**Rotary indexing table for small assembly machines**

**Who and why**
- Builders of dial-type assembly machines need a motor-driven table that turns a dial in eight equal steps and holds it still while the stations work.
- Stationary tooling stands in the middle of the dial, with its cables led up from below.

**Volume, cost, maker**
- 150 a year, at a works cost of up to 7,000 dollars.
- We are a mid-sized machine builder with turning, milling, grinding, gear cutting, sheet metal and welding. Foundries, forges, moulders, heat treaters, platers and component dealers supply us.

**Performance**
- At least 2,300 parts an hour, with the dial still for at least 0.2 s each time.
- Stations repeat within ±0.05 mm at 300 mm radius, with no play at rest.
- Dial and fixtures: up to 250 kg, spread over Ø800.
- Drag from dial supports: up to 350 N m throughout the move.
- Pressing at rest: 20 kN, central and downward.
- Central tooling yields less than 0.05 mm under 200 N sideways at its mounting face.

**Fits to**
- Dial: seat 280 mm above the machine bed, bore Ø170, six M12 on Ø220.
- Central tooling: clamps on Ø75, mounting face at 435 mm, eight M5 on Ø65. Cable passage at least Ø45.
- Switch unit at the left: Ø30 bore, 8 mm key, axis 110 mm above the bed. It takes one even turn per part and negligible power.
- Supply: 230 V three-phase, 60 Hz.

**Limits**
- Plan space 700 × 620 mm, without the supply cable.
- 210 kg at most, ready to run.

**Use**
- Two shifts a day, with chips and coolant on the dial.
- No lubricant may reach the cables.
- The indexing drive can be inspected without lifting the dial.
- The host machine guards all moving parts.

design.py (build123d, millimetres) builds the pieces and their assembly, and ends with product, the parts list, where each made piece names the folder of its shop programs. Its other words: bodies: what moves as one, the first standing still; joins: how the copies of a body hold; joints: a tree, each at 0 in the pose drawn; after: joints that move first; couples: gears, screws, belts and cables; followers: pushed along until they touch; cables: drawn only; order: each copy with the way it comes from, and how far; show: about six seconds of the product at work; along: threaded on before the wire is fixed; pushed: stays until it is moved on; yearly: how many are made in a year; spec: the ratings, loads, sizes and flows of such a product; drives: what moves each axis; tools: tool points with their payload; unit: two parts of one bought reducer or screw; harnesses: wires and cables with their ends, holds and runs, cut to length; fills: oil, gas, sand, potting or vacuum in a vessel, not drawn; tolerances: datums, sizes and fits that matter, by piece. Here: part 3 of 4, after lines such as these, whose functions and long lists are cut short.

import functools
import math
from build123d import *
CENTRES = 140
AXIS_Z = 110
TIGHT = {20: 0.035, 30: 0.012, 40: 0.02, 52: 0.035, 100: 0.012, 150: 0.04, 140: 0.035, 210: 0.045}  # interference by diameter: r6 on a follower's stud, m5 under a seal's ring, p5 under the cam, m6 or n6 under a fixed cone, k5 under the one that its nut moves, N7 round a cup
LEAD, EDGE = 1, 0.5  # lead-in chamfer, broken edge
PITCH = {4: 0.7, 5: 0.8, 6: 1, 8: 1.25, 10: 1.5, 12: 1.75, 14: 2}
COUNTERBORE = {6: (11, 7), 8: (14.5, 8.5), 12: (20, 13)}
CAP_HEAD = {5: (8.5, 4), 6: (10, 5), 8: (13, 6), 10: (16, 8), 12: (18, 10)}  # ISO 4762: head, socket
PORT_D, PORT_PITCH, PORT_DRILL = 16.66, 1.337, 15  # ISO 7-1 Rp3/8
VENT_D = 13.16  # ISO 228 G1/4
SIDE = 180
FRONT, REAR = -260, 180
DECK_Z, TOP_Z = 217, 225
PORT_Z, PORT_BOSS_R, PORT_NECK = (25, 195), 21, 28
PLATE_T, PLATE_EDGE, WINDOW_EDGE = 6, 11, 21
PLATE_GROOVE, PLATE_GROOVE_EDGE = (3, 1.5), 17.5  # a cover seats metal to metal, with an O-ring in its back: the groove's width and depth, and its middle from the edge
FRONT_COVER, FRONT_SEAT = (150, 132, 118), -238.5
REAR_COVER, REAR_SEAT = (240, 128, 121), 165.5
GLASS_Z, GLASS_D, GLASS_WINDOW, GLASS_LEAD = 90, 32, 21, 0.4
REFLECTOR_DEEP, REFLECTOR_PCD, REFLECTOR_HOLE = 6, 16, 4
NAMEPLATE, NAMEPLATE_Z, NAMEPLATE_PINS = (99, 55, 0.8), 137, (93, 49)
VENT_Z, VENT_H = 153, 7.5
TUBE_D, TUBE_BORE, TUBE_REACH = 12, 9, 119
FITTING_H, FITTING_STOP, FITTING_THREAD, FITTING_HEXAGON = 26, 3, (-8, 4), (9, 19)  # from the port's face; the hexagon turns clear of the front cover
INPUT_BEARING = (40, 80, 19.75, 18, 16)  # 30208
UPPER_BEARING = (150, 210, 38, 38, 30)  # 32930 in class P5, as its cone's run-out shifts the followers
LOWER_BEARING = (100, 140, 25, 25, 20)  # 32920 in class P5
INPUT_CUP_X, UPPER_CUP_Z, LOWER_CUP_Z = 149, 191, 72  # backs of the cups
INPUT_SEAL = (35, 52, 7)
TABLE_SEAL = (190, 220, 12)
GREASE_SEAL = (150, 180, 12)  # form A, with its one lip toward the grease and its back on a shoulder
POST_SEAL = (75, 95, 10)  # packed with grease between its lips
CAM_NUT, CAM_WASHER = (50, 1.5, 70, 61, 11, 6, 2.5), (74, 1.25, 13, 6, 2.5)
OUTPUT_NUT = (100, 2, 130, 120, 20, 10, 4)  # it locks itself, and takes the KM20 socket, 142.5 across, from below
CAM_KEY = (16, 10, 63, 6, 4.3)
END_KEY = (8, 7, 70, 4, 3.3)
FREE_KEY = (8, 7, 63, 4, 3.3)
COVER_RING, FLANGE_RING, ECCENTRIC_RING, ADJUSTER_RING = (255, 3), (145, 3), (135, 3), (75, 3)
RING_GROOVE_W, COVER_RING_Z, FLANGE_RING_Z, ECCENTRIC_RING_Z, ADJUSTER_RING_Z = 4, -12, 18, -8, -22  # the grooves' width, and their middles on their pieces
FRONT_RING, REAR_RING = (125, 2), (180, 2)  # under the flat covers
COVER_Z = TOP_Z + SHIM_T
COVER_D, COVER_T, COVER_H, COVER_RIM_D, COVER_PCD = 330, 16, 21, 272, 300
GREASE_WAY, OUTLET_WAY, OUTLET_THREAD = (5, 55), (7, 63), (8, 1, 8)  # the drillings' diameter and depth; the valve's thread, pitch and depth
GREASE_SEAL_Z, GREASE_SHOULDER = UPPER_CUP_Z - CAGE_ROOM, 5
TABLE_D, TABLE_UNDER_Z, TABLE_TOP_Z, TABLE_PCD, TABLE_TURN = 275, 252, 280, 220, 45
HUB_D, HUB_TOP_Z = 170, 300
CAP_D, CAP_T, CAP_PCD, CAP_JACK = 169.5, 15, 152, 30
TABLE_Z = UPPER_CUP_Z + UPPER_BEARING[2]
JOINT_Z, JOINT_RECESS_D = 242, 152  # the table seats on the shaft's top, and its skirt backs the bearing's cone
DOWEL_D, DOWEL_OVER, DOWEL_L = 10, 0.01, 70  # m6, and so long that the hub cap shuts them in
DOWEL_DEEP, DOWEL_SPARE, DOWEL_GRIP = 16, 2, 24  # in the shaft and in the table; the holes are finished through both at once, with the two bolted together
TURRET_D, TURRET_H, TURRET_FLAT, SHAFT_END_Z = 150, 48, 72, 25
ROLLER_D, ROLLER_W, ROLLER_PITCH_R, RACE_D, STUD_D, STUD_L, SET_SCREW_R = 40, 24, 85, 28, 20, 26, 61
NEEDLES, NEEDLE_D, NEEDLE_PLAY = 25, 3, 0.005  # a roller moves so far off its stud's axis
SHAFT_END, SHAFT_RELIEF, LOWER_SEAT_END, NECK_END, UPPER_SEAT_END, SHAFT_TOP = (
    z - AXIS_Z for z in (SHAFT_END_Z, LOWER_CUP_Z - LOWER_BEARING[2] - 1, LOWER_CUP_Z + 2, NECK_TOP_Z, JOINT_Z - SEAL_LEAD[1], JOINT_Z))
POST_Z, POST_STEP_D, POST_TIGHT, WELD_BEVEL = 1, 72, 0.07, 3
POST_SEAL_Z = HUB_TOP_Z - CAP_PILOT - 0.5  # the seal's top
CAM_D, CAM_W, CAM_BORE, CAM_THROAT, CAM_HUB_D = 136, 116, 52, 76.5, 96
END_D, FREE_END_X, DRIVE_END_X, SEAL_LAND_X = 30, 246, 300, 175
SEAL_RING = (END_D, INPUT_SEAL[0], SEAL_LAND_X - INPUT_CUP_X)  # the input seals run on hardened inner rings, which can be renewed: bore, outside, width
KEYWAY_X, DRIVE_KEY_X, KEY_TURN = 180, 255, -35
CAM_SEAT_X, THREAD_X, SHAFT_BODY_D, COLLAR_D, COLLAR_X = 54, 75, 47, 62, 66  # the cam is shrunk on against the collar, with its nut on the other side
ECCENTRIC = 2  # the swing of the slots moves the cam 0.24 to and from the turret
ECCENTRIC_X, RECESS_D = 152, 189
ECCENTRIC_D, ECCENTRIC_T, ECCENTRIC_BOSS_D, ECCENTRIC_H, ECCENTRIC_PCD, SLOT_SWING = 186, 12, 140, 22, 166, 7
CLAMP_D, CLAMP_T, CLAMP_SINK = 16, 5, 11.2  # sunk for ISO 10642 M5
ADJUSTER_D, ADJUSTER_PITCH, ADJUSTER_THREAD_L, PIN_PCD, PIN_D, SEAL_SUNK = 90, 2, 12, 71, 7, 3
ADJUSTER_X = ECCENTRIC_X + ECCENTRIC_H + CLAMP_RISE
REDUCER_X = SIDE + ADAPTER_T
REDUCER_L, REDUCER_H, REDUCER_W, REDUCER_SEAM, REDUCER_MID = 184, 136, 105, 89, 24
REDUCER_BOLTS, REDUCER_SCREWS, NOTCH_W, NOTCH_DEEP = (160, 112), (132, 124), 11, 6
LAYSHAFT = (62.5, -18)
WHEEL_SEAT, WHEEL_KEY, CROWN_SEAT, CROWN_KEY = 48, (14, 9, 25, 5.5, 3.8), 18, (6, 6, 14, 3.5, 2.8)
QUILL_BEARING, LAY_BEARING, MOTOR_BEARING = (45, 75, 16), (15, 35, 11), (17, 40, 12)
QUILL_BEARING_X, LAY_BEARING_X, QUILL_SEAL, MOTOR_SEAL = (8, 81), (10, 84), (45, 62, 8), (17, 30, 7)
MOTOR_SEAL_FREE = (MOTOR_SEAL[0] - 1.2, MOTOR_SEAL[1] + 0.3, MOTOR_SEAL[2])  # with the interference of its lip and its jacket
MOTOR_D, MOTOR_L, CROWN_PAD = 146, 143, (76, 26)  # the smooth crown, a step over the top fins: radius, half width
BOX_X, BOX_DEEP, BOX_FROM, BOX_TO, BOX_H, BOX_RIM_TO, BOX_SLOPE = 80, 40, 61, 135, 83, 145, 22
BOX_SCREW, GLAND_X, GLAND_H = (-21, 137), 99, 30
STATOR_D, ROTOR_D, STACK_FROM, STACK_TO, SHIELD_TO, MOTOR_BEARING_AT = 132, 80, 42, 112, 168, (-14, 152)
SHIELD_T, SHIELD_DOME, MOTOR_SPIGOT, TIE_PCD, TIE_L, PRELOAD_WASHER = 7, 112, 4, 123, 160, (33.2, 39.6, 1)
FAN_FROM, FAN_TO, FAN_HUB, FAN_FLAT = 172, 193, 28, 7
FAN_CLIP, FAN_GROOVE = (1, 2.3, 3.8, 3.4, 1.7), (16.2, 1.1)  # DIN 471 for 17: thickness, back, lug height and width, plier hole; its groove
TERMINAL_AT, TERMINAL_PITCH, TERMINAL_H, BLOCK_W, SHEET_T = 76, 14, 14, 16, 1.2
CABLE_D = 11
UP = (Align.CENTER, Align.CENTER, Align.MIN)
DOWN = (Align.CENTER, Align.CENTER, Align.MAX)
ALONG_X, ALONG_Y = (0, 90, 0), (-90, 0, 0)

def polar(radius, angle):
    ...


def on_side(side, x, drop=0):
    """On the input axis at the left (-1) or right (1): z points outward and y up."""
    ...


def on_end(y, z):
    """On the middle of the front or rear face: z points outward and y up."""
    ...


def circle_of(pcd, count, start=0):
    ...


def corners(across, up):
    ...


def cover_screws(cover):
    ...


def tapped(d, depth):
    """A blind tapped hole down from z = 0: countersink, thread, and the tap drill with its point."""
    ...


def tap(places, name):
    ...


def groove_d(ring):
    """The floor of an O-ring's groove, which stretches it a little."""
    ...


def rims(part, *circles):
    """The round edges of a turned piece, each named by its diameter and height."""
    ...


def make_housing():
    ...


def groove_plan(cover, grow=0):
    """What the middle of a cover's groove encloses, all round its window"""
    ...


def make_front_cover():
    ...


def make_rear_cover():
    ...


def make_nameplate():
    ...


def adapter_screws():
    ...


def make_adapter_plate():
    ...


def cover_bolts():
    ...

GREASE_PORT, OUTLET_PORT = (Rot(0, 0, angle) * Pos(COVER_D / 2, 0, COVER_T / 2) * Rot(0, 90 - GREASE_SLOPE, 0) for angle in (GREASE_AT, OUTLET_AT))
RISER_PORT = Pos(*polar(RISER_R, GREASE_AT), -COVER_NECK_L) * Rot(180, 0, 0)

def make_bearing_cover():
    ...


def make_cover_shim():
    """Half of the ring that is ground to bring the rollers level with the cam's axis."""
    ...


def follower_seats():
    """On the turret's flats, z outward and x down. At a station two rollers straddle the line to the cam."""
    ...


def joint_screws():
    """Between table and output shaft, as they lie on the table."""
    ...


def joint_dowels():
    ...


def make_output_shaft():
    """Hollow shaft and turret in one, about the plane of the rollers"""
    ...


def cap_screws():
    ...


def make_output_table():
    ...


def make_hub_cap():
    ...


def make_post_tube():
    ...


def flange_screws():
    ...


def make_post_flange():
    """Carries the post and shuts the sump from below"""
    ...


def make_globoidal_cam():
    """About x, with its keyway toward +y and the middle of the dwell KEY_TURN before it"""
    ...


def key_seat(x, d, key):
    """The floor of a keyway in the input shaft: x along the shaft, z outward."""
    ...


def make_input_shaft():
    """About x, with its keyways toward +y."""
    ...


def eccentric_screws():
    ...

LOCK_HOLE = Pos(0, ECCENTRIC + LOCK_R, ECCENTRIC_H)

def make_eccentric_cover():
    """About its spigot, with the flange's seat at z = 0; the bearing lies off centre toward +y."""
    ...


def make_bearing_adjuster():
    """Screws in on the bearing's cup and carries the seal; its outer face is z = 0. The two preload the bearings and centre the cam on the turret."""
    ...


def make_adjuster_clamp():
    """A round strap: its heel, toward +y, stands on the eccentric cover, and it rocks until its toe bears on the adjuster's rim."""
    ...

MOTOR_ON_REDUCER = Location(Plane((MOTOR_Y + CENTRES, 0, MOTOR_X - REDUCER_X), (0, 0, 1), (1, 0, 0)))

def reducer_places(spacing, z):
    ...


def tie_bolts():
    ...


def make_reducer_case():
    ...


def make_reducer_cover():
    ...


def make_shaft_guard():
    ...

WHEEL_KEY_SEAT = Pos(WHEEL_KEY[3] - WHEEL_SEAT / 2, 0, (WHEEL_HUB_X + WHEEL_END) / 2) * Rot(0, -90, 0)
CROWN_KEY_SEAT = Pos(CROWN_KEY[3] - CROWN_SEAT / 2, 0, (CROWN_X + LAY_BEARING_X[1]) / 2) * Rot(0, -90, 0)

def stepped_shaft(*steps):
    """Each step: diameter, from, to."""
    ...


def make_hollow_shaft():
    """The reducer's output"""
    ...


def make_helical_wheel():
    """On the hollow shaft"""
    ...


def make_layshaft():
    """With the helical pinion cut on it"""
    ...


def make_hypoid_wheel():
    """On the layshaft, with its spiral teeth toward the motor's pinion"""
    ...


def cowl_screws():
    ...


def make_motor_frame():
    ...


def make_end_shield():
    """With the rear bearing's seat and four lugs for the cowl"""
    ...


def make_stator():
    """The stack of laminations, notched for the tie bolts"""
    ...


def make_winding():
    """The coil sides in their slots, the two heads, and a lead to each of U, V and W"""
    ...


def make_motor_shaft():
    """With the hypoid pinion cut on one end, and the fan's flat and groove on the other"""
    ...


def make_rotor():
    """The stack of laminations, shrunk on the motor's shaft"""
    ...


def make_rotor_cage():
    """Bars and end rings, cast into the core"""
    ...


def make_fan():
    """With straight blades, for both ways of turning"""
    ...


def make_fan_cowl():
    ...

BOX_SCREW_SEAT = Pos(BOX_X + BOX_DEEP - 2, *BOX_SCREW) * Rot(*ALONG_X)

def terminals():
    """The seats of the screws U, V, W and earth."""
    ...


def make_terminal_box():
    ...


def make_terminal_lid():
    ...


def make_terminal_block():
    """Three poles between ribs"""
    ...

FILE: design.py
def gland_hexagon():
    with BuildSketch() as hexagon:
        RegularPolygon(25 / 2, 6, major_radius=False, rotation=30)
        Circle(13.7, mode=Mode.INTERSECT)
    return hexagon.sketch


def make_cable_gland():
    """M20 x 1.5; z = 0 is the wall's outside."""
    with BuildPart() as gland:
        Cylinder(12, GLAND_H, align=UP)
        fillet(gland.edges().filter_by(GeomType.CIRCLE).sort_by(Axis.Z)[-1], 4)
        Cylinder(20 / 2, 8, align=DOWN)
        for z, height in ((0, 5), (8, 10)):
            with BuildSketch(Plane.XY.offset(z)):
                add(gland_hexagon())
            extrude(amount=height)
        Hole(CABLE_D / 2)
    return gland.part


def make_gland_nut():
    with BuildPart() as nut:
        extrude(gland_hexagon(), -5)
        Hole(20 / 2)
    return nut.part


# ---------------------------------------------------------------- standard parts

def socket(across, z, depth):
    with BuildPart() as hexagon:
        with BuildSketch(Plane.XY.offset(z)):
            RegularPolygon(across / 2, 6, major_radius=False)
        extrude(amount=-depth)
    return hexagon.part


def make_cap_screw(d, length):
    """ISO 4762"""
    head, key = CAP_HEAD[d]
    with BuildPart() as screw:
        Cylinder(head / 2, d, align=UP)
        Cylinder(d / 2, length, align=DOWN)
        chamfer(rims(screw, (head, d)), d / 10)
        chamfer(rims(screw, (d, -length)), 0.6)
        add(socket(key, d, 0.55 * d), mode=Mode.SUBTRACT)
    return screw.part


def make_pan_screw():
    """ISO 7045 M4 x 8"""
    with BuildPart() as screw:
        Cylinder(4, 3.1, align=UP)
        fillet(rims(screw, (8, 3.1)), 1.7)
        Cylinder(2, 8, align=DOWN)
        with Locations(Pos(0, 0, 3.1), Pos(0, 0, 3.1) * Rot(0, 0, 90)):
            Box(4.4, 1, 1.85, align=DOWN, mode=Mode.SUBTRACT)
    return screw.part

def make_lock_screw():
    """ISO 10642 M5 x 12, from the top of its head"""
    with BuildPart() as screw:
        Cone(5 / 2, CLAMP_SINK / 2, (CLAMP_SINK - 5) / 2, align=DOWN)
        Cylinder(5 / 2, 12, align=DOWN)
        chamfer(rims(screw, (5, -12)), EDGE)
        add(socket(3, 0, 1.9), mode=Mode.SUBTRACT)
    return screw.part


def make_set_screw():
    """ISO 4027 M8 x 16, from its top face"""
    with BuildPart() as screw:
        Cylinder(4, 16, align=DOWN)
        chamfer(rims(screw, (8, -16)), 3)
        add(socket(4, 0, 5), mode=Mode.SUBTRACT)
    return screw.part


def make_ring(bore, outside, width):
    """A plain washer."""
    with BuildPart() as ring:
        Cylinder(outside / 2, width, align=UP)
        Hole(bore / 2)
    return ring.part


def make_ball_bearing(bore, outside, width):
    pitch_r, ball_r = (bore + outside) / 4, 0.145 * (outside - bore)
    with BuildPart() as bearing:
        add([make_ring(bore, 2 * pitch_r - 1.25 * ball_r, width), make_ring(2 * pitch_r + 1.25 * ball_r, outside, width)])
        with Locations((0, 0, width / 2)), PolarLocations(pitch_r, int(1.9 * pitch_r / ball_r)):
            Sphere(ball_r, rotation=(0, 0, 90))
        chamfer(rims(bearing, (outside, 0), (outside, width)), EDGE)
    return bearing.part


def make_spring_washer(bore, outside, width):
    """DIN 7980, pressed flat"""
    with BuildPart() as washer:
        add(make_ring(bore, outside, width))
        with Locations(Location((outside / 2, 0, width / 2), (30, 0, 0))):
            Box(outside / 2, 0.4, 4 * width, mode=Mode.SUBTRACT)
    return washer.part


def make_circlip(clip, groove):
    """DIN 471, sprung into its groove, with its gap toward +x"""
    (thick, back, lug_h, lug_w, hole), inner = clip, groove[0] / 2
    with BuildPart() as ring:
        with BuildSketch():
            with Locations((-0.2 * back, 0)):
                Circle(inner + 0.8 * back)
            Rectangle(2 * inner, 3 * lug_w, align=(Align.MIN, Align.CENTER))
            Circle(inner + lug_h, mode=Mode.INTERSECT)
            Circle(inner, mode=Mode.SUBTRACT)
            Rectangle(2 * inner, lug_w, align=(Align.MIN, Align.CENTER), mode=Mode.SUBTRACT)
            with Locations(*[(inner + lug_h / 3, side * lug_w) for side in (1, -1)]):
                Circle(hole / 2, mode=Mode.SUBTRACT)
        extrude(amount=thick)
    return ring.part


def make_dowel():
    """ISO 8735, with an M6 thread for the puller, and a flat toward +x that lets the air out of a blind hole"""
    with BuildPart() as pin:
        Cylinder((DOWEL_D + DOWEL_OVER) / 2, DOWEL_L, align=UP)
        chamfer(pin.edges().filter_by(GeomType.CIRCLE), 1)
        split(bisect_by=Plane.YZ.offset(DOWEL_D / 2 - 0.2), keep=Keep.BOTTOM)
        add(Pos(0, 0, DOWEL_L) * tapped(6, 10), mode=Mode.SUBTRACT)
    return pin.part


def make_seal_ring():
    """A needle bearing's inner ring, with a lead-in at both ends"""
    inner, outer, width = SEAL_RING[0] / 2, SEAL_RING[1] / 2, SEAL_RING[2]
    with BuildPart() as ring:
        with BuildSketch(Plane.XZ):
            Polygon((inner, 0), (outer - EDGE, 0), (outer, 1.5), (outer, width - 1.5), (outer - EDGE, width), (inner, width), align=None)
        revolve(axis=Axis.Z)
        chamfer(rims(ring, (2 * inner, 0), (2 * inner, width)), 0.3)
    return ring.part


def make_grooved_pin():
    """ISO 8746 2 x 4"""
    with BuildPart() as pin:
        with BuildSketch(Plane.XZ):
            with BuildLine():
                TangentArc((0, 1.2), (1.75, 0), tangent=(1, 0))
                Polyline((1.75, 0), (1, 0), (1, -3.4), (0.76, -4), (0, -4), (0, 1.2))
            make_face()
        revolve(axis=Axis.Z)
    return pin.part


def make_key(key, square_end=False):
    with BuildPart() as part:
        with BuildSketch():
            SlotOverall(key[2], key[0])
            if square_end:
                Rectangle(key[2] / 2, key[0], align=(Align.MAX, Align.CENTER))
        extrude(amount=key[1])
        chamfer([e for face in part.faces().filter_by(Plane.XY) for e in face.edges()], 0.4)
    return part.part


def make_slotted_nut(nut):
    thread, _, outside, face, width, slot, deep = nut
    with BuildPart() as part:
        Cylinder(outside / 2, width, align=UP)
        chamfer(rims(part, (outside, 0)), (outside - face) / 2)
        Hole(thread / 2)
        with PolarLocations(outside / 2, 4):
            Box(2 * deep, slot, 3 * width, mode=Mode.SUBTRACT)
    return part.part


def make_tab_washer(nut, washer):
    """With its inner tab toward +x, and one outer tab bent into the nut."""
    thread, _, nut_d, face, width, slot, deep = nut
    outside, thick, tabs, inner_w, inner_deep = washer
    with BuildPart() as part:
        with BuildSketch():
            Circle(face / 2)
            Circle(thread / 2 + 0.1, mode=Mode.SUBTRACT)
            with Locations(*circle_of(face - 2, tabs)[1:]):
                Rectangle((outside - face) / 2, slot - 1, align=(Align.MIN, Align.CENTER))
            with Locations((thread / 2 - inner_deep, 0)):
                Rectangle(inner_deep + 1, inner_w - 0.2, align=(Align.MIN, Align.CENTER))
            with Locations((nut_d / 2 - deep + thick, 0)):
                Rectangle((nut_d - face) / 2, slot - 0.2, align=(Align.MAX, Align.CENTER))
        extrude(amount=thick)
        with Locations((nut_d / 2 - deep, 0, 0)):
            Box(thick, slot - 0.2, width / 2 + thick, align=(Align.MIN, Align.CENTER, Align.MIN))
    return part.part


ROLLER_LEAN = 12  # of a taper roller from its bearing's axis


def roller_cone(bearing):
    """A taper roller's diameter, its half angle, how far its middle lies from the apex, and the apex's height."""
    bore, outside, width, cone, _ = bearing
    d, reach = 0.235 * (outside - bore), (bore + outside) / 4 / polar(1, ROLLER_LEAN)[1]
    return d, math.atan(d / 2 / reach), reach, width - 0.53 * cone - polar(reach, ROLLER_LEAN)[0]


def make_bearing_cup(bearing):
    """Its back lies on z = 0."""
    _, half, _, apex = roller_cone(bearing)
    slope = math.tan(math.radians(ROLLER_LEAN) + half)
    with BuildPart() as cup:
        Cylinder(bearing[1] / 2, bearing[4], align=UP)
        fillet(rims(cup, (bearing[1], 0)), 1.5)
        Cone(0.04 - apex * slope, 0.04 + (bearing[4] - apex) * slope, bearing[4], align=UP, mode=Mode.SUBTRACT)
    return cup.part


def make_bearing_cone(bearing):
    """With rollers and cage, as it lies in its cup."""
    bore, outside, width, cone, _ = bearing
    d, half, reach, apex = roller_cone(bearing)
    slope, length = math.tan(math.radians(ROLLER_LEAN) - half), 0.68 * cone
    low, high = width - 0.87 * cone, width - 0.19 * cone
    r_low, r_high = ((z - apex) * slope + 0.05 for z in (low, high))
    cage, flare = (bore + outside) / 4 + 0.2 * d, 0.41 * cone * math.tan(math.radians(ROLLER_LEAN))
    with BuildPart() as ring:
        with Locations((0, 0, (low + high) / 2)):
            Cone(cage - flare, cage + flare, 0.82 * cone)
            Cone(cage - flare - 0.12 * d, cage + flare - 0.12 * d, 0.82 * cone, mode=Mode.SUBTRACT)
        with Locations(*[turn * Pos(0, 0, apex) * Rot(0, ROLLER_LEAN, 0) * Pos(0, 0, reach) for turn in circle_of(0, int(1.35 * (bore + outside) / d))]):
            Cone((reach - length / 2) * math.tan(half), (reach + length / 2) * math.tan(half), length)
        with BuildSketch(Plane.XZ):
            Polygon((bore / 2, width - cone), (r_low + 0.12 * d, width - cone), (r_low + 0.12 * d, low), (r_low, low), (r_high, high),
                    (r_high + 0.35 * d, high), (r_high + 0.35 * d, width), (bore / 2, width), align=None)
        revolve(axis=Axis.Z)
        fillet(rims(ring, (bore, width)), 1.5)
    return ring.part


def make_lip_seal(seal, dust_lip=True):
    """The air side lies on z = 0, the lip faces the oil at +z."""
    r, h, w = seal[0] / 2, (seal[1] - seal[0]) / 2, seal[2]
    case = [(0.93, 0), (1, 0.1), (1, 0.9), (0.93, 1), (0.76, 1), (0.72, 0.95), (0.72, 0.28)]
    lips = [(0.3, 0.28), (0.25, 0.42), (0.3, 0.56), (0.3, 0.76), (0.36, 0.8), (0.36, 0.88), (0.3, 0.95), (0.23, 0.95), (0, 0.72), (0.2, 0.28)]
    lips += [(0.2, 0.18), (0, 0.1), (0, 0.04), (0.22, 0)] if dust_lip else [(0.2, 0)]
    with BuildPart() as part:
        with BuildSketch(Plane.XZ):
            Polygon(*[(r + a * h, b * w) for a, b in case], *[(r + a * w, b * w) for a, b in lips], align=None)
            with Locations((r + 0.34 * w, 0.66 * w)):
                Circle(0.07 * w)
        revolve(axis=Axis.Z)
    return part.part


def make_o_ring(ring):
    with BuildPart() as part:
        Torus(sum(ring) / 2, ring[1] / 2)
    return part.part


def make_plate_ring(ring, cover):
    """A round O-ring, as it is laid into a flat cover's groove"""
    path = groove_plan(cover).outer_wire().moved(Pos(0, 0, PLATE_GROOVE[1] / 2))
    with BuildPart() as part:
        with BuildSketch(Plane(path @ 0, (0, 0, 1), path % 0)):
            Circle(ring[1] / 2)
        sweep(path=path)
    return part.part


ROLLER_FROM = ROLLER_PITCH_R - ROLLER_W / 2 - TURRET_FLAT
SET_SCREW_SEAT = Pos(-TURRET_H / 2, 0, SET_SCREW_R - TURRET_FLAT) * Rot(0, -90, 0)


def make_follower_stud():
    """Stud with its collar, needles and head, and a thread for the puller; z = 0 is the turret's flat"""
    with BuildPart() as stud:
        Cylinder((STUD_D + TIGHT[STUD_D]) / 2, STUD_L, align=DOWN)
        chamfer(rims(stud, (STUD_D, -STUD_L)), LEAD)
        Cylinder(RACE_D / 2 + 2, ROLLER_FROM + 2, align=UP)
        Cylinder(RACE_D / 2 - NEEDLE_D - NEEDLE_PLAY, ROLLER_FROM + ROLLER_W, align=UP)
        with PolarLocations((RACE_D - NEEDLE_D - NEEDLE_PLAY) / 2, NEEDLES):
            Cylinder(NEEDLE_D / 2, ROLLER_W, align=UP)
        with Locations((0, 0, ROLLER_FROM + ROLLER_W)):
            Cylinder(RACE_D / 2 + 2, 2, align=DOWN)
        with Locations(SET_SCREW_SEAT * Pos(0, 0, -17)):  # dimple
            Cone(0, 4, 4, align=UP, mode=Mode.SUBTRACT)
        add(tap([Pos(0, 0, ROLLER_FROM + ROLLER_W)], "puller"), mode=Mode.SUBTRACT)
    return stud.part


def make_follower_roller():
    with BuildPart() as roller:
        with Locations((0, 0, ROLLER_FROM)):
            Cylinder(ROLLER_D / 2, ROLLER_W, align=UP)
        chamfer(roller.edges().filter_by(GeomType.CIRCLE), 0.6)
        with Locations(Pos(0, 0, ROLLER_FROM + ROLLER_W), Pos(0, 0, ROLLER_FROM) * Rot(180, 0, 0)):
            CounterBoreHole(RACE_D / 2, RACE_D / 2 + 2.2, 2.05, ROLLER_W / 2)
    return roller.part


def make_sight_glass():
    """The rubber ring of a press-in oil window; its face is z = 0."""
    with BuildPart() as ring:
        Cylinder(GLASS_D / 2, 9, align=DOWN)
        Hole(GLASS_WINDOW / 2)
        chamfer(ring.edges().filter_by(GeomType.CIRCLE), 0.6)
    return ring.part


def make_sight_window():
    with BuildPart() as window:
        with Locations((0, 0, -1)):
            Cylinder(GLASS_WINDOW / 2, 3, align=DOWN)
    return window.part


def make_sight_reflector():
    """The white plate behind the window: the oil passes its four holes, and the pip in its middle marks the level."""
    with BuildPart() as plate:
        with Locations((0, 0, -REFLECTOR_DEEP)):
            Cylinder(GLASS_WINDOW / 2, 1, align=DOWN)
            Cylinder(REFLECTOR_HOLE / 2, 1.5, align=UP)
        with Locations(*circle_of(REFLECTOR_PCD, 4, 45)):
            Hole(REFLECTOR_HOLE / 2)
    return plate.part


def make_tube_fitting():
    """R3/8 push-in fitting; z = 0 is the port's face."""
    with BuildPart() as body:
        with BuildSketch(Plane.XY.offset(FITTING_HEXAGON[0])):
            RegularPolygon(21 / 2, 6, major_radius=False)
        extrude(amount=FITTING_HEXAGON[1] - FITTING_HEXAGON[0])
        add(stepped_shaft((PORT_D, *FITTING_THREAD), (20, FITTING_THREAD[1], FITTING_H - 5)))
        chamfer(rims(body, (20, FITTING_H - 5), (20, FITTING_THREAD[1]), (PORT_D, FITTING_THREAD[0])), 0.7)
        with Locations((0, 0, FITTING_H)):
            CounterBoreHole(TUBE_BORE / 2, TUBE_D / 2, FITTING_H - FITTING_STOP)
            Hole(TUBE_D / 2 + 1, 10)
        with Locations((0, 0, FITTING_H - 10)):
            Cylinder(TUBE_D / 2 + 1.6, 2, align=UP, mode=Mode.SUBTRACT)
    return body.part


def make_fitting_collar():
    with BuildPart() as collar:
        with Locations((0, 0, FITTING_H)):
            Cylinder(TUBE_D / 2 + 1, 10, align=DOWN)
            Cylinder(TUBE_D / 2 + 3, 2, align=DOWN)
        with Locations((0, 0, FITTING_H - 5)):
            Cylinder(TUBE_D / 2 + 3.5, 2, align=UP)
        with Locations((0, 0, FITTING_H - 10)):  # barb
            Cone(TUBE_D / 2 + 1, TUBE_D / 2 + 1.5, 2, align=UP)
        Hole(TUBE_D / 2 + 0.1)
    return collar.part


def make_level_tube():
    """From port to port in one half round; z = 0 is the ports' face."""
    bend = (PORT_Z[1] - PORT_Z[0]) / 2
    leg = TUBE_REACH - TUBE_D / 2 - bend
    with BuildPart() as tube:
        with BuildLine(Plane.YZ):
            Line((bend, FITTING_STOP), (bend, leg))
            CenterArc((0, leg), bend, 0, 180)
            Line((-bend, leg), (-bend, FITTING_STOP))
        with BuildSketch(Plane.XY.offset(FITTING_STOP)):
            with Locations((0, bend)):
                Circle(TUBE_D / 2)
                Circle(TUBE_BORE / 2, mode=Mode.SUBTRACT)
        sweep()
    return tube.part


def make_drain_plug():
    """DIN 906 R3/8 with a magnet"""
    with BuildPart() as plug:
        Cylinder(PORT_D / 2, 10, align=DOWN)
        chamfer(plug.edges().filter_by(GeomType.CIRCLE), 0.8)
        Cylinder(4, 16, align=DOWN)
        add(socket(8, 0, 5), mode=Mode.SUBTRACT)
    return plug.part


def make_grease_nipple():
    """DIN 3405 A M6, with a flush funnel; z = 0 is the port's mouth"""
    with BuildPart() as nipple:
        with BuildSketch(Plane.XY.offset(EDGE)):
            RegularPolygon(7 / 2, 6, major_radius=False)
        extrude(amount=3)
        with Locations((0, 0, EDGE)):
            Cylinder(6 / 2, 6, align=DOWN)
        with Locations((0, 0, EDGE + 3)):
            CounterSinkHole(1, 2.8, counter_sink_angle=120)
    return nipple.part


def make_relief_valve():
    """Its sprung head lifts to let grease out; z = 0 is the port's mouth"""
    with BuildPart() as valve:
        with BuildSketch(Plane.XY.offset(LEAD)):
            RegularPolygon(10 / 2, 6, major_radius=False)
        extrude(amount=3.5)
        add(stepped_shaft((OUTLET_THREAD[0], -6, LEAD), (7, LEAD, 5.5)))
        Cylinder(5 / 2, 6, align=DOWN, mode=Mode.SUBTRACT)
    return valve.part


def make_grease_plug():
    """With a grease nipple's taper thread, DIN 158 M6, which wedges tight; z = 0 is its top face"""
    with BuildPart() as plug:
        Cylinder(6 / 2, 6, align=DOWN)
        chamfer(rims(plug, (6, -6)), EDGE)
        add(socket(3, 0, 3), mode=Mode.SUBTRACT)
    return plug.part


def make_breather():
    """G1/4 filler plug with a vent under its hood"""
    with BuildPart() as plug:
        with BuildSketch():
            RegularPolygon(17 / 2, 6, major_radius=False)
        extrude(amount=4)
        Cylinder(8, VENT_H, align=UP)
        fillet(rims(plug, (16, VENT_H)), 1)
        Cylinder(VENT_D / 2, 8, align=DOWN)
        with Locations((0, 0, VENT_H - 1)):
            Cylinder(2, 2 * VENT_H, align=DOWN, mode=Mode.SUBTRACT)
        with Locations((0, 0, VENT_H - 2.2)):
            Cylinder(1, 8, rotation=ALONG_Y, align=DOWN, mode=Mode.SUBTRACT)
    return plug.part


# Washers, ISO 7089 and DIN 7980: bore, outside, thickness
WASHER_4, WASHER_8, WASHER_10, SPRING_4, SPRING_6, SPRING_10 = (4.3, 9, 0.8), (8.4, 16, 1.6), (10.5, 20, 2), (4.1, 7, 1.2), (6.1, 9.9, 1.6), (10.2, 16, 2.5)

SIDES = (-1, 1)
FLIP = Rot(180, 0, 0)
ON_CAM = Pos(0, -CENTRES, AXIS_Z)
ON_SHAFT = ON_CAM * Rot(KEY_TURN, 0, 0)
ON_TURRET = Pos(0, 0, AXIS_Z)
ON_TABLE = Rot(0, 0, TABLE_TURN)
ON_FRONT, ON_REAR = on_end(FRONT_SEAT, FRONT_COVER[2]), on_end(REAR_SEAT, REAR_COVER[2])
ON_PLATE = Pos(0, 0, PLATE_T)
ON_NAMEPLATE = on_end(FRONT_SEAT, NAMEPLATE_Z) * ON_PLATE
ON_REDUCER = on_side(1, REDUCER_X)
ON_MOTOR = ON_REDUCER * MOTOR_ON_REDUCER
ON_GLAND = ON_MOTOR * Pos(GLAND_X, 0, BOX_TO)
LUG_T = 0.8  # a ring terminal


def up(z):
    return Pos(0, 0, z)


if __name__ == "__main__":
    shim, eccentric, adjuster, clamp = make_cover_shim(), make_eccentric_cover(), make_bearing_adjuster(), make_adjuster_clamp()
    stud, roller, set_screw, dowel = make_follower_stud(), make_follower_roller(), make_set_screw(), make_dowel()
    input_cup, input_cone, input_seal, seal_ring = make_bearing_cup(INPUT_BEARING), make_bearing_cone(INPUT_BEARING), make_lip_seal(INPUT_SEAL), make_seal_ring()
    fitting, collar, pan_screw, lock_screw, grooved_pin = make_tube_fitting(), make_fitting_collar(), make_pan_screw(), make_lock_screw(), make_grooved_pin()
    screw, ring, spring_washer, o_ring, ball_bearing = (functools.cache(make) for make in (make_cap_screw, make_ring, make_spring_washer, make_o_ring, make_ball_bearing))
    followers = [ON_TURRET * seat for seat in follower_seats()]
    cam_face = ON_SHAFT * Location(Plane((-CAM_W / 2, 0, 0), (0, 1, 0), (-1, 0, 0)))
    slot_screws = [on_side(side, ECCENTRIC_X + ECCENTRIC_T, ECCENTRIC) * p for side in SIDES for p in eccentric_screws()]
    clamps = [on_side(side, ECCENTRIC_X, ECCENTRIC) * LOCK_HOLE for side in SIDES]
    plate_screws = [seat * ON_PLATE * p for seat, cover in ((ON_FRONT, FRONT_COVER), (ON_REAR, REAR_COVER)) for p in cover_screws(cover)]
    reducer_bolts = [ON_REDUCER * p for p in reducer_places(REDUCER_BOLTS, REDUCER_W)]
    ports = [on_end(FRONT_SEAT, z) for z in PORT_Z]
    lower_cone_back = up(LOWER_CUP_Z - LOWER_BEARING[2]) * FLIP
    assembly = Compound(children=[
        Location() * make_housing(),  # Housing-1
        ON_FRONT * make_front_cover(),  # Front cover-1
        ON_FRONT * make_plate_ring(FRONT_RING, FRONT_COVER),  # Front cover O-ring-1
        ON_REAR * make_rear_cover(),  # Rear cover-1
        ON_REAR * make_plate_ring(REAR_RING, REAR_COVER),  # Rear cover O-ring-1
        *[p * spring_washer(*SPRING_6) for p in plate_screws],  # Cover spring washer
        *[p * up(SPRING_6[2]) * screw(6, 16) for p in plate_screws],  # Cover screw
        ON_NAMEPLATE * make_nameplate(),  # Nameplate-1
        *[ON_NAMEPLATE * up(NAMEPLATE[2]) * p * grooved_pin for p in corners(*NAMEPLATE_PINS)],  # Nameplate pin
        on_end(FRONT_SEAT, GLASS_Z) * ON_PLATE * make_sight_glass(),  # Sight glass ring-1
        on_end(FRONT_SEAT, GLASS_Z) * ON_PLATE * make_sight_window(),  # Sight glass window-1
        on_end(FRONT_SEAT, GLASS_Z) * ON_PLATE * make_sight_reflector(),  # Sight glass reflector-1
        *[p * fitting for p in ports],  # Tube fitting
        *[p * collar for p in ports],  # Fitting collar
        on_end(FRONT_SEAT, sum(PORT_Z) / 2) * make_level_tube(),  # Level tube-1
        on_end(REAR, PORT_Z[0]) * make_drain_plug(),  # Drain plug-1
        on_end(REAR_SEAT, VENT_Z) * ON_PLATE * make_breather(),  # Breather-1

        ON_SHAFT * make_input_shaft(),  # Input shaft-1
        ON_SHAFT * make_globoidal_cam(),  # Globoidal cam-1
        ON_SHAFT * key_seat(0, CAM_BORE, CAM_KEY) * make_key(CAM_KEY),  # Cam key-1
        ON_SHAFT * key_seat(DRIVE_KEY_X, END_D, END_KEY) * make_key(END_KEY),  # Drive key-1
        ON_SHAFT * key_seat(-KEYWAY_X - FREE_KEY[2] / 2, END_D, FREE_KEY) * make_key(FREE_KEY, square_end=True),  # Free end key-1
        cam_face * make_tab_washer(CAM_NUT, CAM_WASHER),  # Cam tab washer-1
        cam_face * up(CAM_WASHER[1]) * make_slotted_nut(CAM_NUT),  # Cam nut-1
        *[on_side(side, INPUT_CUP_X) * FLIP * input_cone for side in SIDES],  # Input bearing cone
        *[on_side(side, INPUT_CUP_X) * FLIP * input_cup for side in SIDES],  # Input bearing cup
        *[on_side(side, INPUT_CUP_X) * seal_ring for side in SIDES],  # Input wear ring
        *[on_side(side, ECCENTRIC_X, ECCENTRIC) * eccentric for side in SIDES],  # Eccentric cover
        *[on_side(side, ECCENTRIC_X + ECCENTRIC_RING_Z, ECCENTRIC) * o_ring(ECCENTRIC_RING) for side in SIDES],  # Eccentric O-ring
        *[p * ring(*WASHER_8) for p in slot_screws],  # Eccentric washer
        *[p * up(WASHER_8[2]) * screw(8, 25) for p in slot_screws],  # Eccentric screw
        *[on_side(side, ADJUSTER_X) * adjuster for side in SIDES],  # Bearing adjuster
        *[on_side(side, ADJUSTER_X + ADJUSTER_RING_Z) * o_ring(ADJUSTER_RING) for side in SIDES],  # Adjuster O-ring
        *[on_side(side, ADJUSTER_X - SEAL_SUNK) * FLIP * input_seal for side in SIDES],  # Input seal
        *[p * clamp for p in clamps],  # Adjuster clamp
        *[p * up(CLAMP_T) * lock_screw for p in clamps],  # Adjuster lock screw

        ON_TURRET * make_output_shaft(),  # Output shaft-1
        *[p * stud for p in followers],  # Follower stud
        *[p * roller for p in followers],  # Follower roller
        *[p * SET_SCREW_SEAT * set_screw for p in followers],  # Follower set screw
        *[up(TOP_Z) * turn * shim for turn in circle_of(0, 2)],  # Cover shim
        up(COVER_Z) * make_bearing_cover(),  # Bearing cover-1
        up(COVER_Z + COVER_RING_Z) * o_ring(COVER_RING),  # Bearing cover O-ring-1
        *[up(COVER_Z + COVER_H) * p * spring_washer(*SPRING_10) for p in cover_bolts()],  # Bearing cover spring washer
        *[up(COVER_Z + COVER_H + SPRING_10[2]) * p * screw(10, 45) for p in cover_bolts()],  # Bearing cover screw
        up(COVER_Z) * GREASE_PORT * make_grease_nipple(),  # Grease nipple-1
        up(COVER_Z) * RISER_PORT * make_grease_plug(),  # Grease way plug-1
        up(COVER_Z) * OUTLET_PORT * make_relief_valve(),  # Grease relief valve-1
        up(GREASE_SEAL_Z - GREASE_SEAL[2]) * make_lip_seal(GREASE_SEAL, dust_lip=False),  # Grease seal-1
        up(UPPER_CUP_Z) * make_bearing_cup(UPPER_BEARING),  # Upper bearing cup-1
        up(UPPER_CUP_Z) * make_bearing_cone(UPPER_BEARING),  # Upper bearing cone-1
        up(COVER_Z + COVER_H - LEAD) * FLIP * make_lip_seal(TABLE_SEAL),  # Table seal-1
        up(LOWER_CUP_Z) * FLIP * make_bearing_cup(LOWER_BEARING),  # Lower bearing cup-1
        up(LOWER_CUP_Z) * FLIP * make_bearing_cone(LOWER_BEARING),  # Lower bearing cone-1
        lower_cone_back * make_slotted_nut(OUTPUT_NUT),  # Output nut-1
        ON_TABLE * up(TABLE_Z) * make_output_table(),  # Output table-1
        *[ON_TABLE * up(HUB_TOP_Z - COUNTERBORE[12][1]) * p * screw(12, 65) for p in joint_screws()],  # Table screw
        *[ON_TABLE * up(JOINT_Z - DOWEL_DEEP) * p * dowel for p in joint_dowels()],  # Table dowel
        up(POST_SEAL_Z) * FLIP * make_lip_seal(POST_SEAL),  # Post seal-1
        ON_TABLE * up(HUB_TOP_Z) * make_hub_cap(),  # Hub cap-1
        *[ON_TABLE * up(HUB_TOP_Z + CAP_T - COUNTERBORE[6][1]) * p * screw(6, 16) for p in cap_screws()],  # Hub cap screw
        up(POST_Z) * make_post_tube(),  # Post tube-1
        up(POST_Z) * make_post_flange(),  # Post flange-1
        up(POST_Z + FLANGE_RING_Z) * o_ring(FLANGE_RING),  # Post O-ring-1
        *[up(POST_Z + COUNTERBORE[8][1]) * p * FLIP * screw(8, 20) for p in flange_screws()],  # Post screw

        on_side(1, SIDE) * make_adapter_plate(),  # Adapter plate-1
        *[on_side(1, REDUCER_X - COUNTERBORE[12][1]) * p * screw(12, 30) for p in adapter_screws()],  # Adapter screw
        *[p * ring(*WASHER_10) for p in reducer_bolts],  # Reducer washer
        *[p * up(WASHER_10[2]) * spring_washer(*SPRING_10) for p in reducer_bolts],  # Reducer spring washer
        *[p * up(WASHER_10[2] + SPRING_10[2]) * screw(10, 130) for p in reducer_bolts],  # Reducer bolt
        ON_REDUCER * make_reducer_case(),  # Reducer case-1
        ON_REDUCER * make_reducer_cover(),  # Reducer cover-1
        *[ON_REDUCER * p * screw(5, 20) for p in reducer_places(REDUCER_SCREWS, REDUCER_W - NOTCH_DEEP)],  # Reducer cover screw
        ON_REDUCER * up(REDUCER_W) * make_shaft_guard(),  # Shaft guard-1
        ON_REDUCER * Rot(0, 0, KEY_TURN) * make_hollow_shaft(),  # Reducer hollow shaft-1
        ON_REDUCER * Rot(0, 0, KEY_TURN) * make_helical_wheel(),  # Helical wheel-1
        ON_REDUCER * Rot(0, 0, KEY_TURN) * WHEEL_KEY_SEAT * make_key(WHEEL_KEY),  # Helical wheel key-1
        ON_REDUCER * Pos(*LAYSHAFT) * make_layshaft(),  # Reducer layshaft-1
        ON_REDUCER * Pos(*LAYSHAFT) * make_hypoid_wheel(),  # Hypoid wheel-1
        ON_REDUCER * Pos(*LAYSHAFT) * CROWN_KEY_SEAT * make_key(CROWN_KEY),  # Hypoid wheel key-1
        *[ON_REDUCER * up(x) * ball_bearing(*QUILL_BEARING) for x in QUILL_BEARING_X],  # Hollow shaft bearing
        *[ON_REDUCER * p * make_lip_seal(QUILL_SEAL) for p in (up(-1), up(REDUCER_W + 1) * FLIP)],  # Hollow shaft seal
        *[ON_REDUCER * Pos(*LAYSHAFT, x) * ball_bearing(*LAY_BEARING) for x in LAY_BEARING_X],  # Layshaft bearing
        ON_MOTOR * make_motor_frame(),  # Motor frame-1
        ON_MOTOR * make_stator(),  # Motor stator-1
        ON_MOTOR * make_winding(),  # Motor winding-1
        ON_MOTOR * make_motor_shaft(),  # Motor shaft-1
        ON_MOTOR * make_rotor(),  # Motor rotor-1
        ON_MOTOR * make_rotor_cage(),  # Rotor cage-1
        ON_MOTOR * make_fan(),  # Motor fan-1
        ON_MOTOR * up(FAN_TO) * make_circlip(FAN_CLIP, FAN_GROOVE),  # Fan circlip-1
        ON_MOTOR * make_end_shield(),  # End shield-1
        *[ON_MOTOR * p * screw(5, TIE_L) for p in tie_bolts()],  # Motor tie bolt
        ON_MOTOR * up(MOTOR_BEARING_AT[0] - 2) * FLIP * make_lip_seal(MOTOR_SEAL_FREE),  # Motor seal-1
        ON_MOTOR * up(MOTOR_BEARING_AT[1] + MOTOR_BEARING[2]) * ring(*PRELOAD_WASHER),  # Motor wave washer-1
        *[ON_MOTOR * up(z) * ball_bearing(*MOTOR_BEARING) for z in MOTOR_BEARING_AT],  # Motor bearing
        ON_MOTOR * make_fan_cowl(),  # Fan cowl-1

        *[ON_MOTOR * p * ring(*WASHER_4) for p in (*cowl_screws(), BOX_SCREW_SEAT)],  # Motor screw washer
        *[ON_MOTOR * p * up(WASHER_4[2]) * pan_screw for p in cowl_screws()],  # Cowl screw
        ON_MOTOR * make_terminal_box(),  # Terminal box-1
        ON_MOTOR * make_terminal_block(),  # Terminal block-1
        *[ON_MOTOR * p * up(LUG_T) * pan_screw for p in terminals()[:3]],  # Terminal screw
        ON_MOTOR * terminals()[3] * up(LUG_T) * spring_washer(*SPRING_4),  # Earth lock washer-1
        ON_MOTOR * terminals()[3] * up(LUG_T + SPRING_4[2]) * pan_screw,  # Earth screw-1
        ON_MOTOR * make_terminal_lid(),  # Terminal lid-1
        ON_MOTOR * BOX_SCREW_SEAT * up(WASHER_4[2]) * pan_screw,  # Lid screw-1
        ON_GLAND * make_cable_gland(),  # Cable gland-1
        ON_GLAND * up(-SHEET_T) * make_gland_nut(),  # Gland nut-1
    ])


def copies(name, count, first=1):
    return [f"{name}-{k}" for k in range(first, first + count)]


def made(name, material, finish, **more):
    return {name: {"folder": name.lower().replace(" ", "_"), "material": material, "finish": finish, **more}}


def bought(name, material, finish, grams, **more):
    return {"bought": name, "material": material, "finish": finish, "grams": grams, **more}


def black_screw(size):
    return {"bought": f"ISO4762 {size}", "finish": BLACK}


def thread(male, d, pitch, start, end, place=Location()):
    return {"male": male, "d": d, "pitch": pitch, "from": point(place * up(start)), "to": point(place * up(end))}


def point(place):
    return [round(v, 3) for v in place.position]


def fit(at, size, ra, **more):
    return {"at": list(at), "size": size, "ra": ra, **more}


def level(at, place, **more):
    return {"at": list(at), "place": place, **more}


def seal_bore(seal, top):
    return fit((seal[1] / 2, 0, top - seal[2] / 2), "H8", 1.6, position=0.05)


def groove_floor(ring, z):
    return fit((groove_d(ring) / 2, 0, z), "h9", 1.6)


def plate_groove_floor(cover):
    return level((0, cover[1] / 2 - PLATE_GROOVE_EDGE, PLATE_GROOVE[1]), 0.05, ra=1.6)


def dowel_holes(place):
    return [fit(point(place * p * Pos(DOWEL_D / 2, 0, 0)), "H6", 0.8, position=0.05) for p in joint_dowels()]


def drawing(datums, *features):
    return {"general": "ISO 2768-mK", "datums": [list(at) for at in datums], "features": list(features)}


def put(names, way, travel):
    return {"put": [names] if isinstance(names, str) else names, "from": list(way), "travel": travel}


def side_steps(k, side):
    """One eccentric cover with its bearing cup, adjuster and seals."""
    out, inward = (side, 0, 0), (-side, 0, 0)
    return [
        {"group": f"eccentric {k}", "steps": [{"put": [f"Eccentric cover-{k}"]}, put(f"Eccentric O-ring-{k}", inward, 30)]},
        put(f"@eccentric {k}", out, 200),
        put(copies("Eccentric washer", 6, 6 * k - 5), out, 40),
        put(copies("Eccentric screw", 6, 6 * k - 5), out, 60),
        put(f"Input bearing cup-{k}", out, 200),
        {"group": f"adjuster {k}", "steps": [{"put": [f"Bearing adjuster-{k}"]}, put(f"Adjuster O-ring-{k}", inward, 20), put(f"Input seal-{k}", out, 20)]},
        put(f"@adjuster {k}", out, 200),  # over a fitting sleeve that covers the keyway and the land's edge
        put(f"Adjuster clamp-{k}", out, 30),
        put(f"Adjuster lock screw-{k}", out, 30)]


BLACK, BROWN, GREY, GROUND = "blackened steel", "#8f7759 paint", "#b4bac4 paint", "ground steel"
ABOVE, BELOW, LEFT, RIGHT, BEFORE, BEHIND = (0, 0, 1), (0, 0, -1), (-1, 0, 0), (1, 0, 0), (0, -1, 0), (0, 1, 0)
GEARMOTOR = "hypoid gearmotor: hollow-shaft reducer 40:1, bore 30, 139 N m, with three-phase motor 750 W, 230 V, 3.3 A, 1750 rpm"
FOLLOWER = "precision needle cam follower 40 x 24, plain stud 20, puller thread in the head, in a set of 8 graded within 0.002"  # a bearing maker's indexer type, ordered with its dimple
FITTING = "push-in fitting R3/8 with thread sealant, 12 mm tube, straight, hexagon 21"
CORES = (("U", "red", 3.3), ("V", "white", 3.3), ("W", "black", 3.3), ("PE", "green-yellow", 0))
GLASS = "press-in oil sight glass 32 x 9"
QUILL_COPIES = ["Reducer hollow shaft-1", "Helical wheel-1", "Helical wheel key-1"]
LAYSHAFT_COPIES = ["Reducer layshaft-1", "Hypoid wheel-1", "Hypoid wheel key-1"]
ROTOR_COPIES = ["Motor shaft-1", "Motor rotor-1", "Rotor cage-1", "Motor fan-1", "Fan circlip-1"]
GEARMOTOR_COPIES = ["Reducer case-1", "Reducer cover-1", "Shaft guard-1", *QUILL_COPIES, *LAYSHAFT_COPIES, *ROTOR_COPIES, *copies("Hollow shaft bearing", 2), *copies("Hollow shaft seal", 2),
                    *copies("Layshaft bearing", 2), "Motor frame-1", "Motor stator-1", "Motor winding-1", *copies("Motor bearing", 2), "Motor seal-1", "Motor wave washer-1",
                    "End shield-1", *copies("Motor tie bolt", 4), "Fan cowl-1", "Terminal box-1", "Terminal block-1"]

product = {
    "name": "Cam rotary indexer with gearmotor",
    "yearly": 150,
    "pieces": {
        **made("Housing", "cast iron GJL-300", BROWN),
        **made("Front cover", "mild steel S235", BLACK),
        **made("Rear cover", "mild steel S235", BLACK),
        **made("Nameplate", "aluminium 5052-H32", "aluminium"),
        **made("Adapter plate", "mild steel S235", BLACK),
        **made("Input shaft", "steel C45", GROUND, threads=[thread(True, *CAM_NUT[:2], -THREAD_X, -CAM_W / 2, Rot(*ALONG_X))]),
        **made("Globoidal cam", "case-hardening steel 20MnCr5", GROUND),
        **made("Eccentric cover", "cast iron GJL-300", "#8c7c34 paint",
               threads=[thread(False, ADJUSTER_D, ADJUSTER_PITCH, ECCENTRIC_H, ECCENTRIC_H - ADJUSTER_THREAD_L, Pos(0, ECCENTRIC, 0))]),
        **made("Bearing adjuster", "steel C45", BLACK, threads=[thread(True, ADJUSTER_D, ADJUSTER_PITCH, 0, -ADJUSTER_THREAD_L)]),
        **made("Adjuster clamp", "steel C45", BLACK),
        **made("Output shaft", "alloy steel 42CrMo4", GROUND, threads=[thread(True, *OUTPUT_NUT[:2], SHAFT_END, SHAFT_RELIEF)]),
        **made("Cover shim", "mild steel S235", BLACK),
        **made("Bearing cover", "cast iron GJL-300", BROWN),
        **made("Output table", "steel C45", GROUND),
        **made("Hub cap", "steel C45", "steel"),
        **made("Post tube", "steel C45", GROUND),
        **made("Post flange", "structural steel S355", "steel"),

        "Follower stud": bought(FOLLOWER, "bearing steel 100Cr6", GROUND, 175),
        "Follower roller": bought(FOLLOWER, "bearing steel 100Cr6", GROUND, 115),
        "Input bearing cup": bought("taper roller bearing 30208, 40 x 80 x 19.75", "bearing steel 100Cr6", GROUND, 139),
        "Input bearing cone": bought("taper roller bearing 30208, 40 x 80 x 19.75", "bearing steel 100Cr6", GROUND, 281),
        "Upper bearing cup": bought("taper roller bearing 32930 P5, 150 x 210 x 38", "bearing steel 100Cr6", GROUND, 1250),
        "Upper bearing cone": bought("taper roller bearing 32930 P5, 150 x 210 x 38", "bearing steel 100Cr6", GROUND, 2650),
        "Lower bearing cup": bought("taper roller bearing 32920 P5, 100 x 140 x 25", "bearing steel 100Cr6", GROUND, 370),
        "Lower bearing cone": bought("taper roller bearing 32920 P5, 100 x 140 x 25", "bearing steel 100Cr6", GROUND, 780),
        "Input seal": bought("rotary shaft seal 35 x 52 x 7, type AS, nbr", "rubber", "black rubber", 17.9),
        "Input wear ring": bought("inner ring IR {} x {} x {}, 60 HRC, ground without lead".format(*SEAL_RING), "bearing steel 100Cr6", GROUND, 50),
        "Table seal": bought("rotary shaft seal 190 x 220 x 12, type AS, nbr", "rubber", "black rubber", 235),
        "Grease seal": bought("rotary shaft seal 150 x 180 x 12, type A, nbr", "rubber", "black rubber", 185),
        "Post seal": bought("rotary shaft seal 75 x 95 x 10, type AS, nbr", "rubber", "black rubber", 55),
        "Cam nut": bought("slotted lock nut KM10, M50 x 1.5", "steel C45", "steel", 140, threads=[thread(False, *CAM_NUT[:2], 0, CAM_NUT[4])]),
        "Output nut": bought("self-locking slotted nut GUK M100 x 2, with nylon insert, 130 x 20", "steel C45", "zinc steel", 720, threads=[thread(False, *OUTPUT_NUT[:2], 0, OUTPUT_NUT[4])]),
        "Cam tab washer": bought("tab washer MB10", "steel DC01", "steel", 16),
        "Cam key": bought("parallel key DIN6885 A 16 x 10 x 63, steel C45", "steel C45", "bright steel", 74.8),
        "Drive key": bought("parallel key DIN6885 A 8 x 7 x 70, steel C45", "steel C45", "bright steel", 30),
        "Free end key": bought("parallel key DIN6885 AB 8 x 7 x 63, steel C45", "steel C45", BLACK, 27.3),
        "Bearing cover O-ring": {"bought": "ORING {}x{}".format(*COVER_RING)},
        "Post O-ring": {"bought": "ORING {}x{}".format(*FLANGE_RING)},
        "Eccentric O-ring": {"bought": "ORING {}x{}".format(*ECCENTRIC_RING)},
        "Adjuster O-ring": {"bought": "ORING {}x{}".format(*ADJUSTER_RING)},
        "Front cover O-ring": bought("O-ring {} x {}, NBR 70".format(*FRONT_RING), "rubber NBR", "black rubber", 1.5),
        "Rear cover O-ring": bought("O-ring {} x {}, NBR 70".format(*REAR_RING), "rubber NBR", "black rubber", 2.2),
        "Sight glass ring": bought(GLASS, "rubber NBR", "black rubber", 6),
        "Sight glass window": bought(GLASS, "PA6", "clear", 1.2),
        "Sight glass reflector": bought(GLASS, "acetal (POM)", "white plastic", 0.4),
        "Tube fitting": bought(FITTING, "brass", "brass", 47, threads=[thread(True, PORT_D, PORT_PITCH, *FITTING_THREAD[::-1])]),
        "Fitting collar": bought(FITTING, "acetal (POM)", "white plastic", 1.2),
        "Level tube": bought("polyurethane tube 12 x 9, clear, 320 long", "TPU", "#c4b24a plastic", 19, tube=TUBE_D),
        "Drain plug": bought("magnetic taper screw plug R3/8, hexagon socket 8", "mild steel S235", BLACK, 16, threads=[thread(True, PORT_D, PORT_PITCH, 0, -10)]),
        "Grease nipple": bought("funnel-type grease nipple M6, DIN 3405 A", "free-cutting steel 11SMnPb30", "zinc steel", 1.9, threads=[thread(True, 6, PITCH[6], 0, EDGE - 6)]),
        "Grease relief valve": bought("grease relief fitting M8 x 1 taper, opens at 0.1 bar", "free-cutting steel 11SMnPb30", "zinc steel", 4.5, threads=[thread(True, *OUTLET_THREAD[:2], 0, -6)]),
        "Grease way plug": bought("taper screw plug M6 x 1, hexagon socket 3, with sealing thread lock", "free-cutting steel 11SMnPb30", BLACK, 0.9, threads=[thread(True, 6, PITCH[6], 0, -6)]),
        "Breather": bought("low breather plug G1/4, with thread sealant", "brass", "brass", 22, threads=[thread(True, VENT_D, PORT_PITCH, 0, -8)]),

        "Cover screw": black_screw("M6x16"),
        "Hub cap screw": black_screw("M6x16"),
        "Eccentric screw": black_screw("M8x25"),
        "Post screw": black_screw("M8x20"),
        "Bearing cover screw": black_screw("M10x45"),
        "Reducer bolt": black_screw("M10x130"),
        "Adapter screw": black_screw("M12x30"),
        "Table screw": black_screw("M12x65"),
        "Reducer cover screw": black_screw("M5x20"),
        "Cowl screw": {"bought": "ISO7045 M4x8"},
        "Terminal screw": {"bought": "ISO7045 M4x8"},
        "Earth screw": {"bought": "ISO7045 M4x8"},
        "Earth lock washer": bought("spring lock washer M4, DIN 7980, square section, 4.1 x 7 x 1.2", "spring steel", "zinc steel", 0.2),
        "Lid screw": {"bought": "ISO7045 M4x8"},
        "Adjuster lock screw": {"bought": "ISO10642 M5x12", "finish": BLACK},  # 2.5 N m, with thread lock
        "Follower set screw": bought("cone-point set screw ISO 4027 M8 x 16, thread lock", "alloy steel 42CrMo4", BLACK, 4.5, threads=[thread(True, 8, PITCH[8], 0, -13)]),
        "Table dowel": bought(f"hardened dowel pin {DOWEL_D} m6 x {DOWEL_L}, ISO 8735, with M6 puller thread and air flat", "bearing steel 100Cr6", GROUND, 40),
        "Nameplate pin": bought("grooved pin 2 x 4, round head, steel, ISO 8746", "mild steel", "zinc steel", 0.151),
        "Eccentric washer": {"bought": "ISO7089 M8", "finish": BLACK},
        "Reducer washer": {"bought": "ISO7089 M10", "finish": BLACK},
        "Motor screw washer": {"bought": "ISO7089 M4"},
        "Cover spring washer": bought("spring lock washer M6, DIN 7980, square section, 6.1 x 9.9 x 1.6", "spring steel", BLACK, 0.5),
        **dict.fromkeys(("Bearing cover spring washer", "Reducer spring washer"), bought("spring lock washer M10, DIN 7980, square section, 10.2 x 16 x 2.5", "spring steel", BLACK, 2)),

        "Reducer case": bought(GEARMOTOR, "aluminium A380", GREY, 2300, threads=[
            *[thread(False, 5, PITCH[5], 0, -12, p) for p in reducer_places(REDUCER_SCREWS, REDUCER_SEAM)],
            *[thread(False, 5, PITCH[5], MOTOR_SPIGOT - MOTOR_L - SHIELD_T, -TIE_L - 2, MOTOR_ON_REDUCER * p) for p in tie_bolts()]]),
        "Reducer cover": bought(GEARMOTOR, "aluminium A380", GREY, 850),
        "Shaft guard": bought(GEARMOTOR, "PP", "#b5b5bd plastic", 27),
        "Reducer hollow shaft": bought(GEARMOTOR, "case-hardening steel 20MnCr5", "steel", 930),
        "Helical wheel": bought(GEARMOTOR, "case-hardening steel 20MnCr5", "steel", 1290),
        "Helical wheel key": bought(GEARMOTOR, "steel C45", "bright steel", 22),
        "Reducer layshaft": bought(GEARMOTOR, "case-hardening steel 20MnCr5", "steel", 220),
        "Hypoid wheel": bought(GEARMOTOR, "case-hardening steel 20MnCr5", "steel", 305),
        "Hypoid wheel key": bought(GEARMOTOR, "steel C45", "bright steel", 3.5),
        "Hollow shaft bearing": bought(GEARMOTOR, "bearing steel 100Cr6", GROUND, 245),
        "Hollow shaft seal": bought(GEARMOTOR, "rubber", "black rubber", 24),
        "Layshaft bearing": bought(GEARMOTOR, "bearing steel 100Cr6", GROUND, 45),
        "Motor frame": bought(GEARMOTOR, "aluminium A380", GREY, 1600),
        "End shield": bought(GEARMOTOR, "aluminium A380", "aluminium", 520, threads=[thread(False, 4, PITCH[4], -SHEET_T, -12, p) for p in cowl_screws()]),
        "Motor tie bolt": bought(GEARMOTOR, "bolt steel 23MnB4", "zinc steel", 26, threads=[thread(True, 5, PITCH[5], 22 - TIE_L, -TIE_L)]),
        "Motor stator": bought(GEARMOTOR, "electrical steel M400-50A", "steel", 3600),
        "Motor winding": bought(GEARMOTOR, "copper", "copper", 1400),
        "Motor shaft": bought(GEARMOTOR, "case-hardening steel 20MnCr5", "steel", 620),
        "Motor rotor": bought(GEARMOTOR, "electrical steel M400-50A", "steel", 2080),
        "Rotor cage": bought(GEARMOTOR, "aluminium 1050-H14", "aluminium", 300),
        "Motor fan": bought(GEARMOTOR, "PP", "white plastic", 35),
        "Fan circlip": bought(GEARMOTOR, "spring steel", BLACK, 0.8),
        "Motor seal": bought(GEARMOTOR, "rubber", "black rubber", 7),
        "Motor wave washer": bought(GEARMOTOR, "spring steel", BLACK, 1.5),
        "Motor bearing": bought(GEARMOTOR, "bearing steel 100Cr6", GROUND, 65),
        "Fan cowl": bought(GEARMOTOR, "steel DC01", "#b2b4b6 paint", 400),
        "Terminal box": bought(GEARMOTOR, "steel DC01", GREY, 130, threads=[thread(False, 4, PITCH[4], -2, -10, BOX_SCREW_SEAT), thread(False, 4, PITCH[4], 0, -10, terminals()[3])]),
        "Terminal block": bought(GEARMOTOR, "bakelite", "black plastic", 20, threads=[thread(False, 4, PITCH[4], 0, -10, p) for p in terminals()[:3]]),
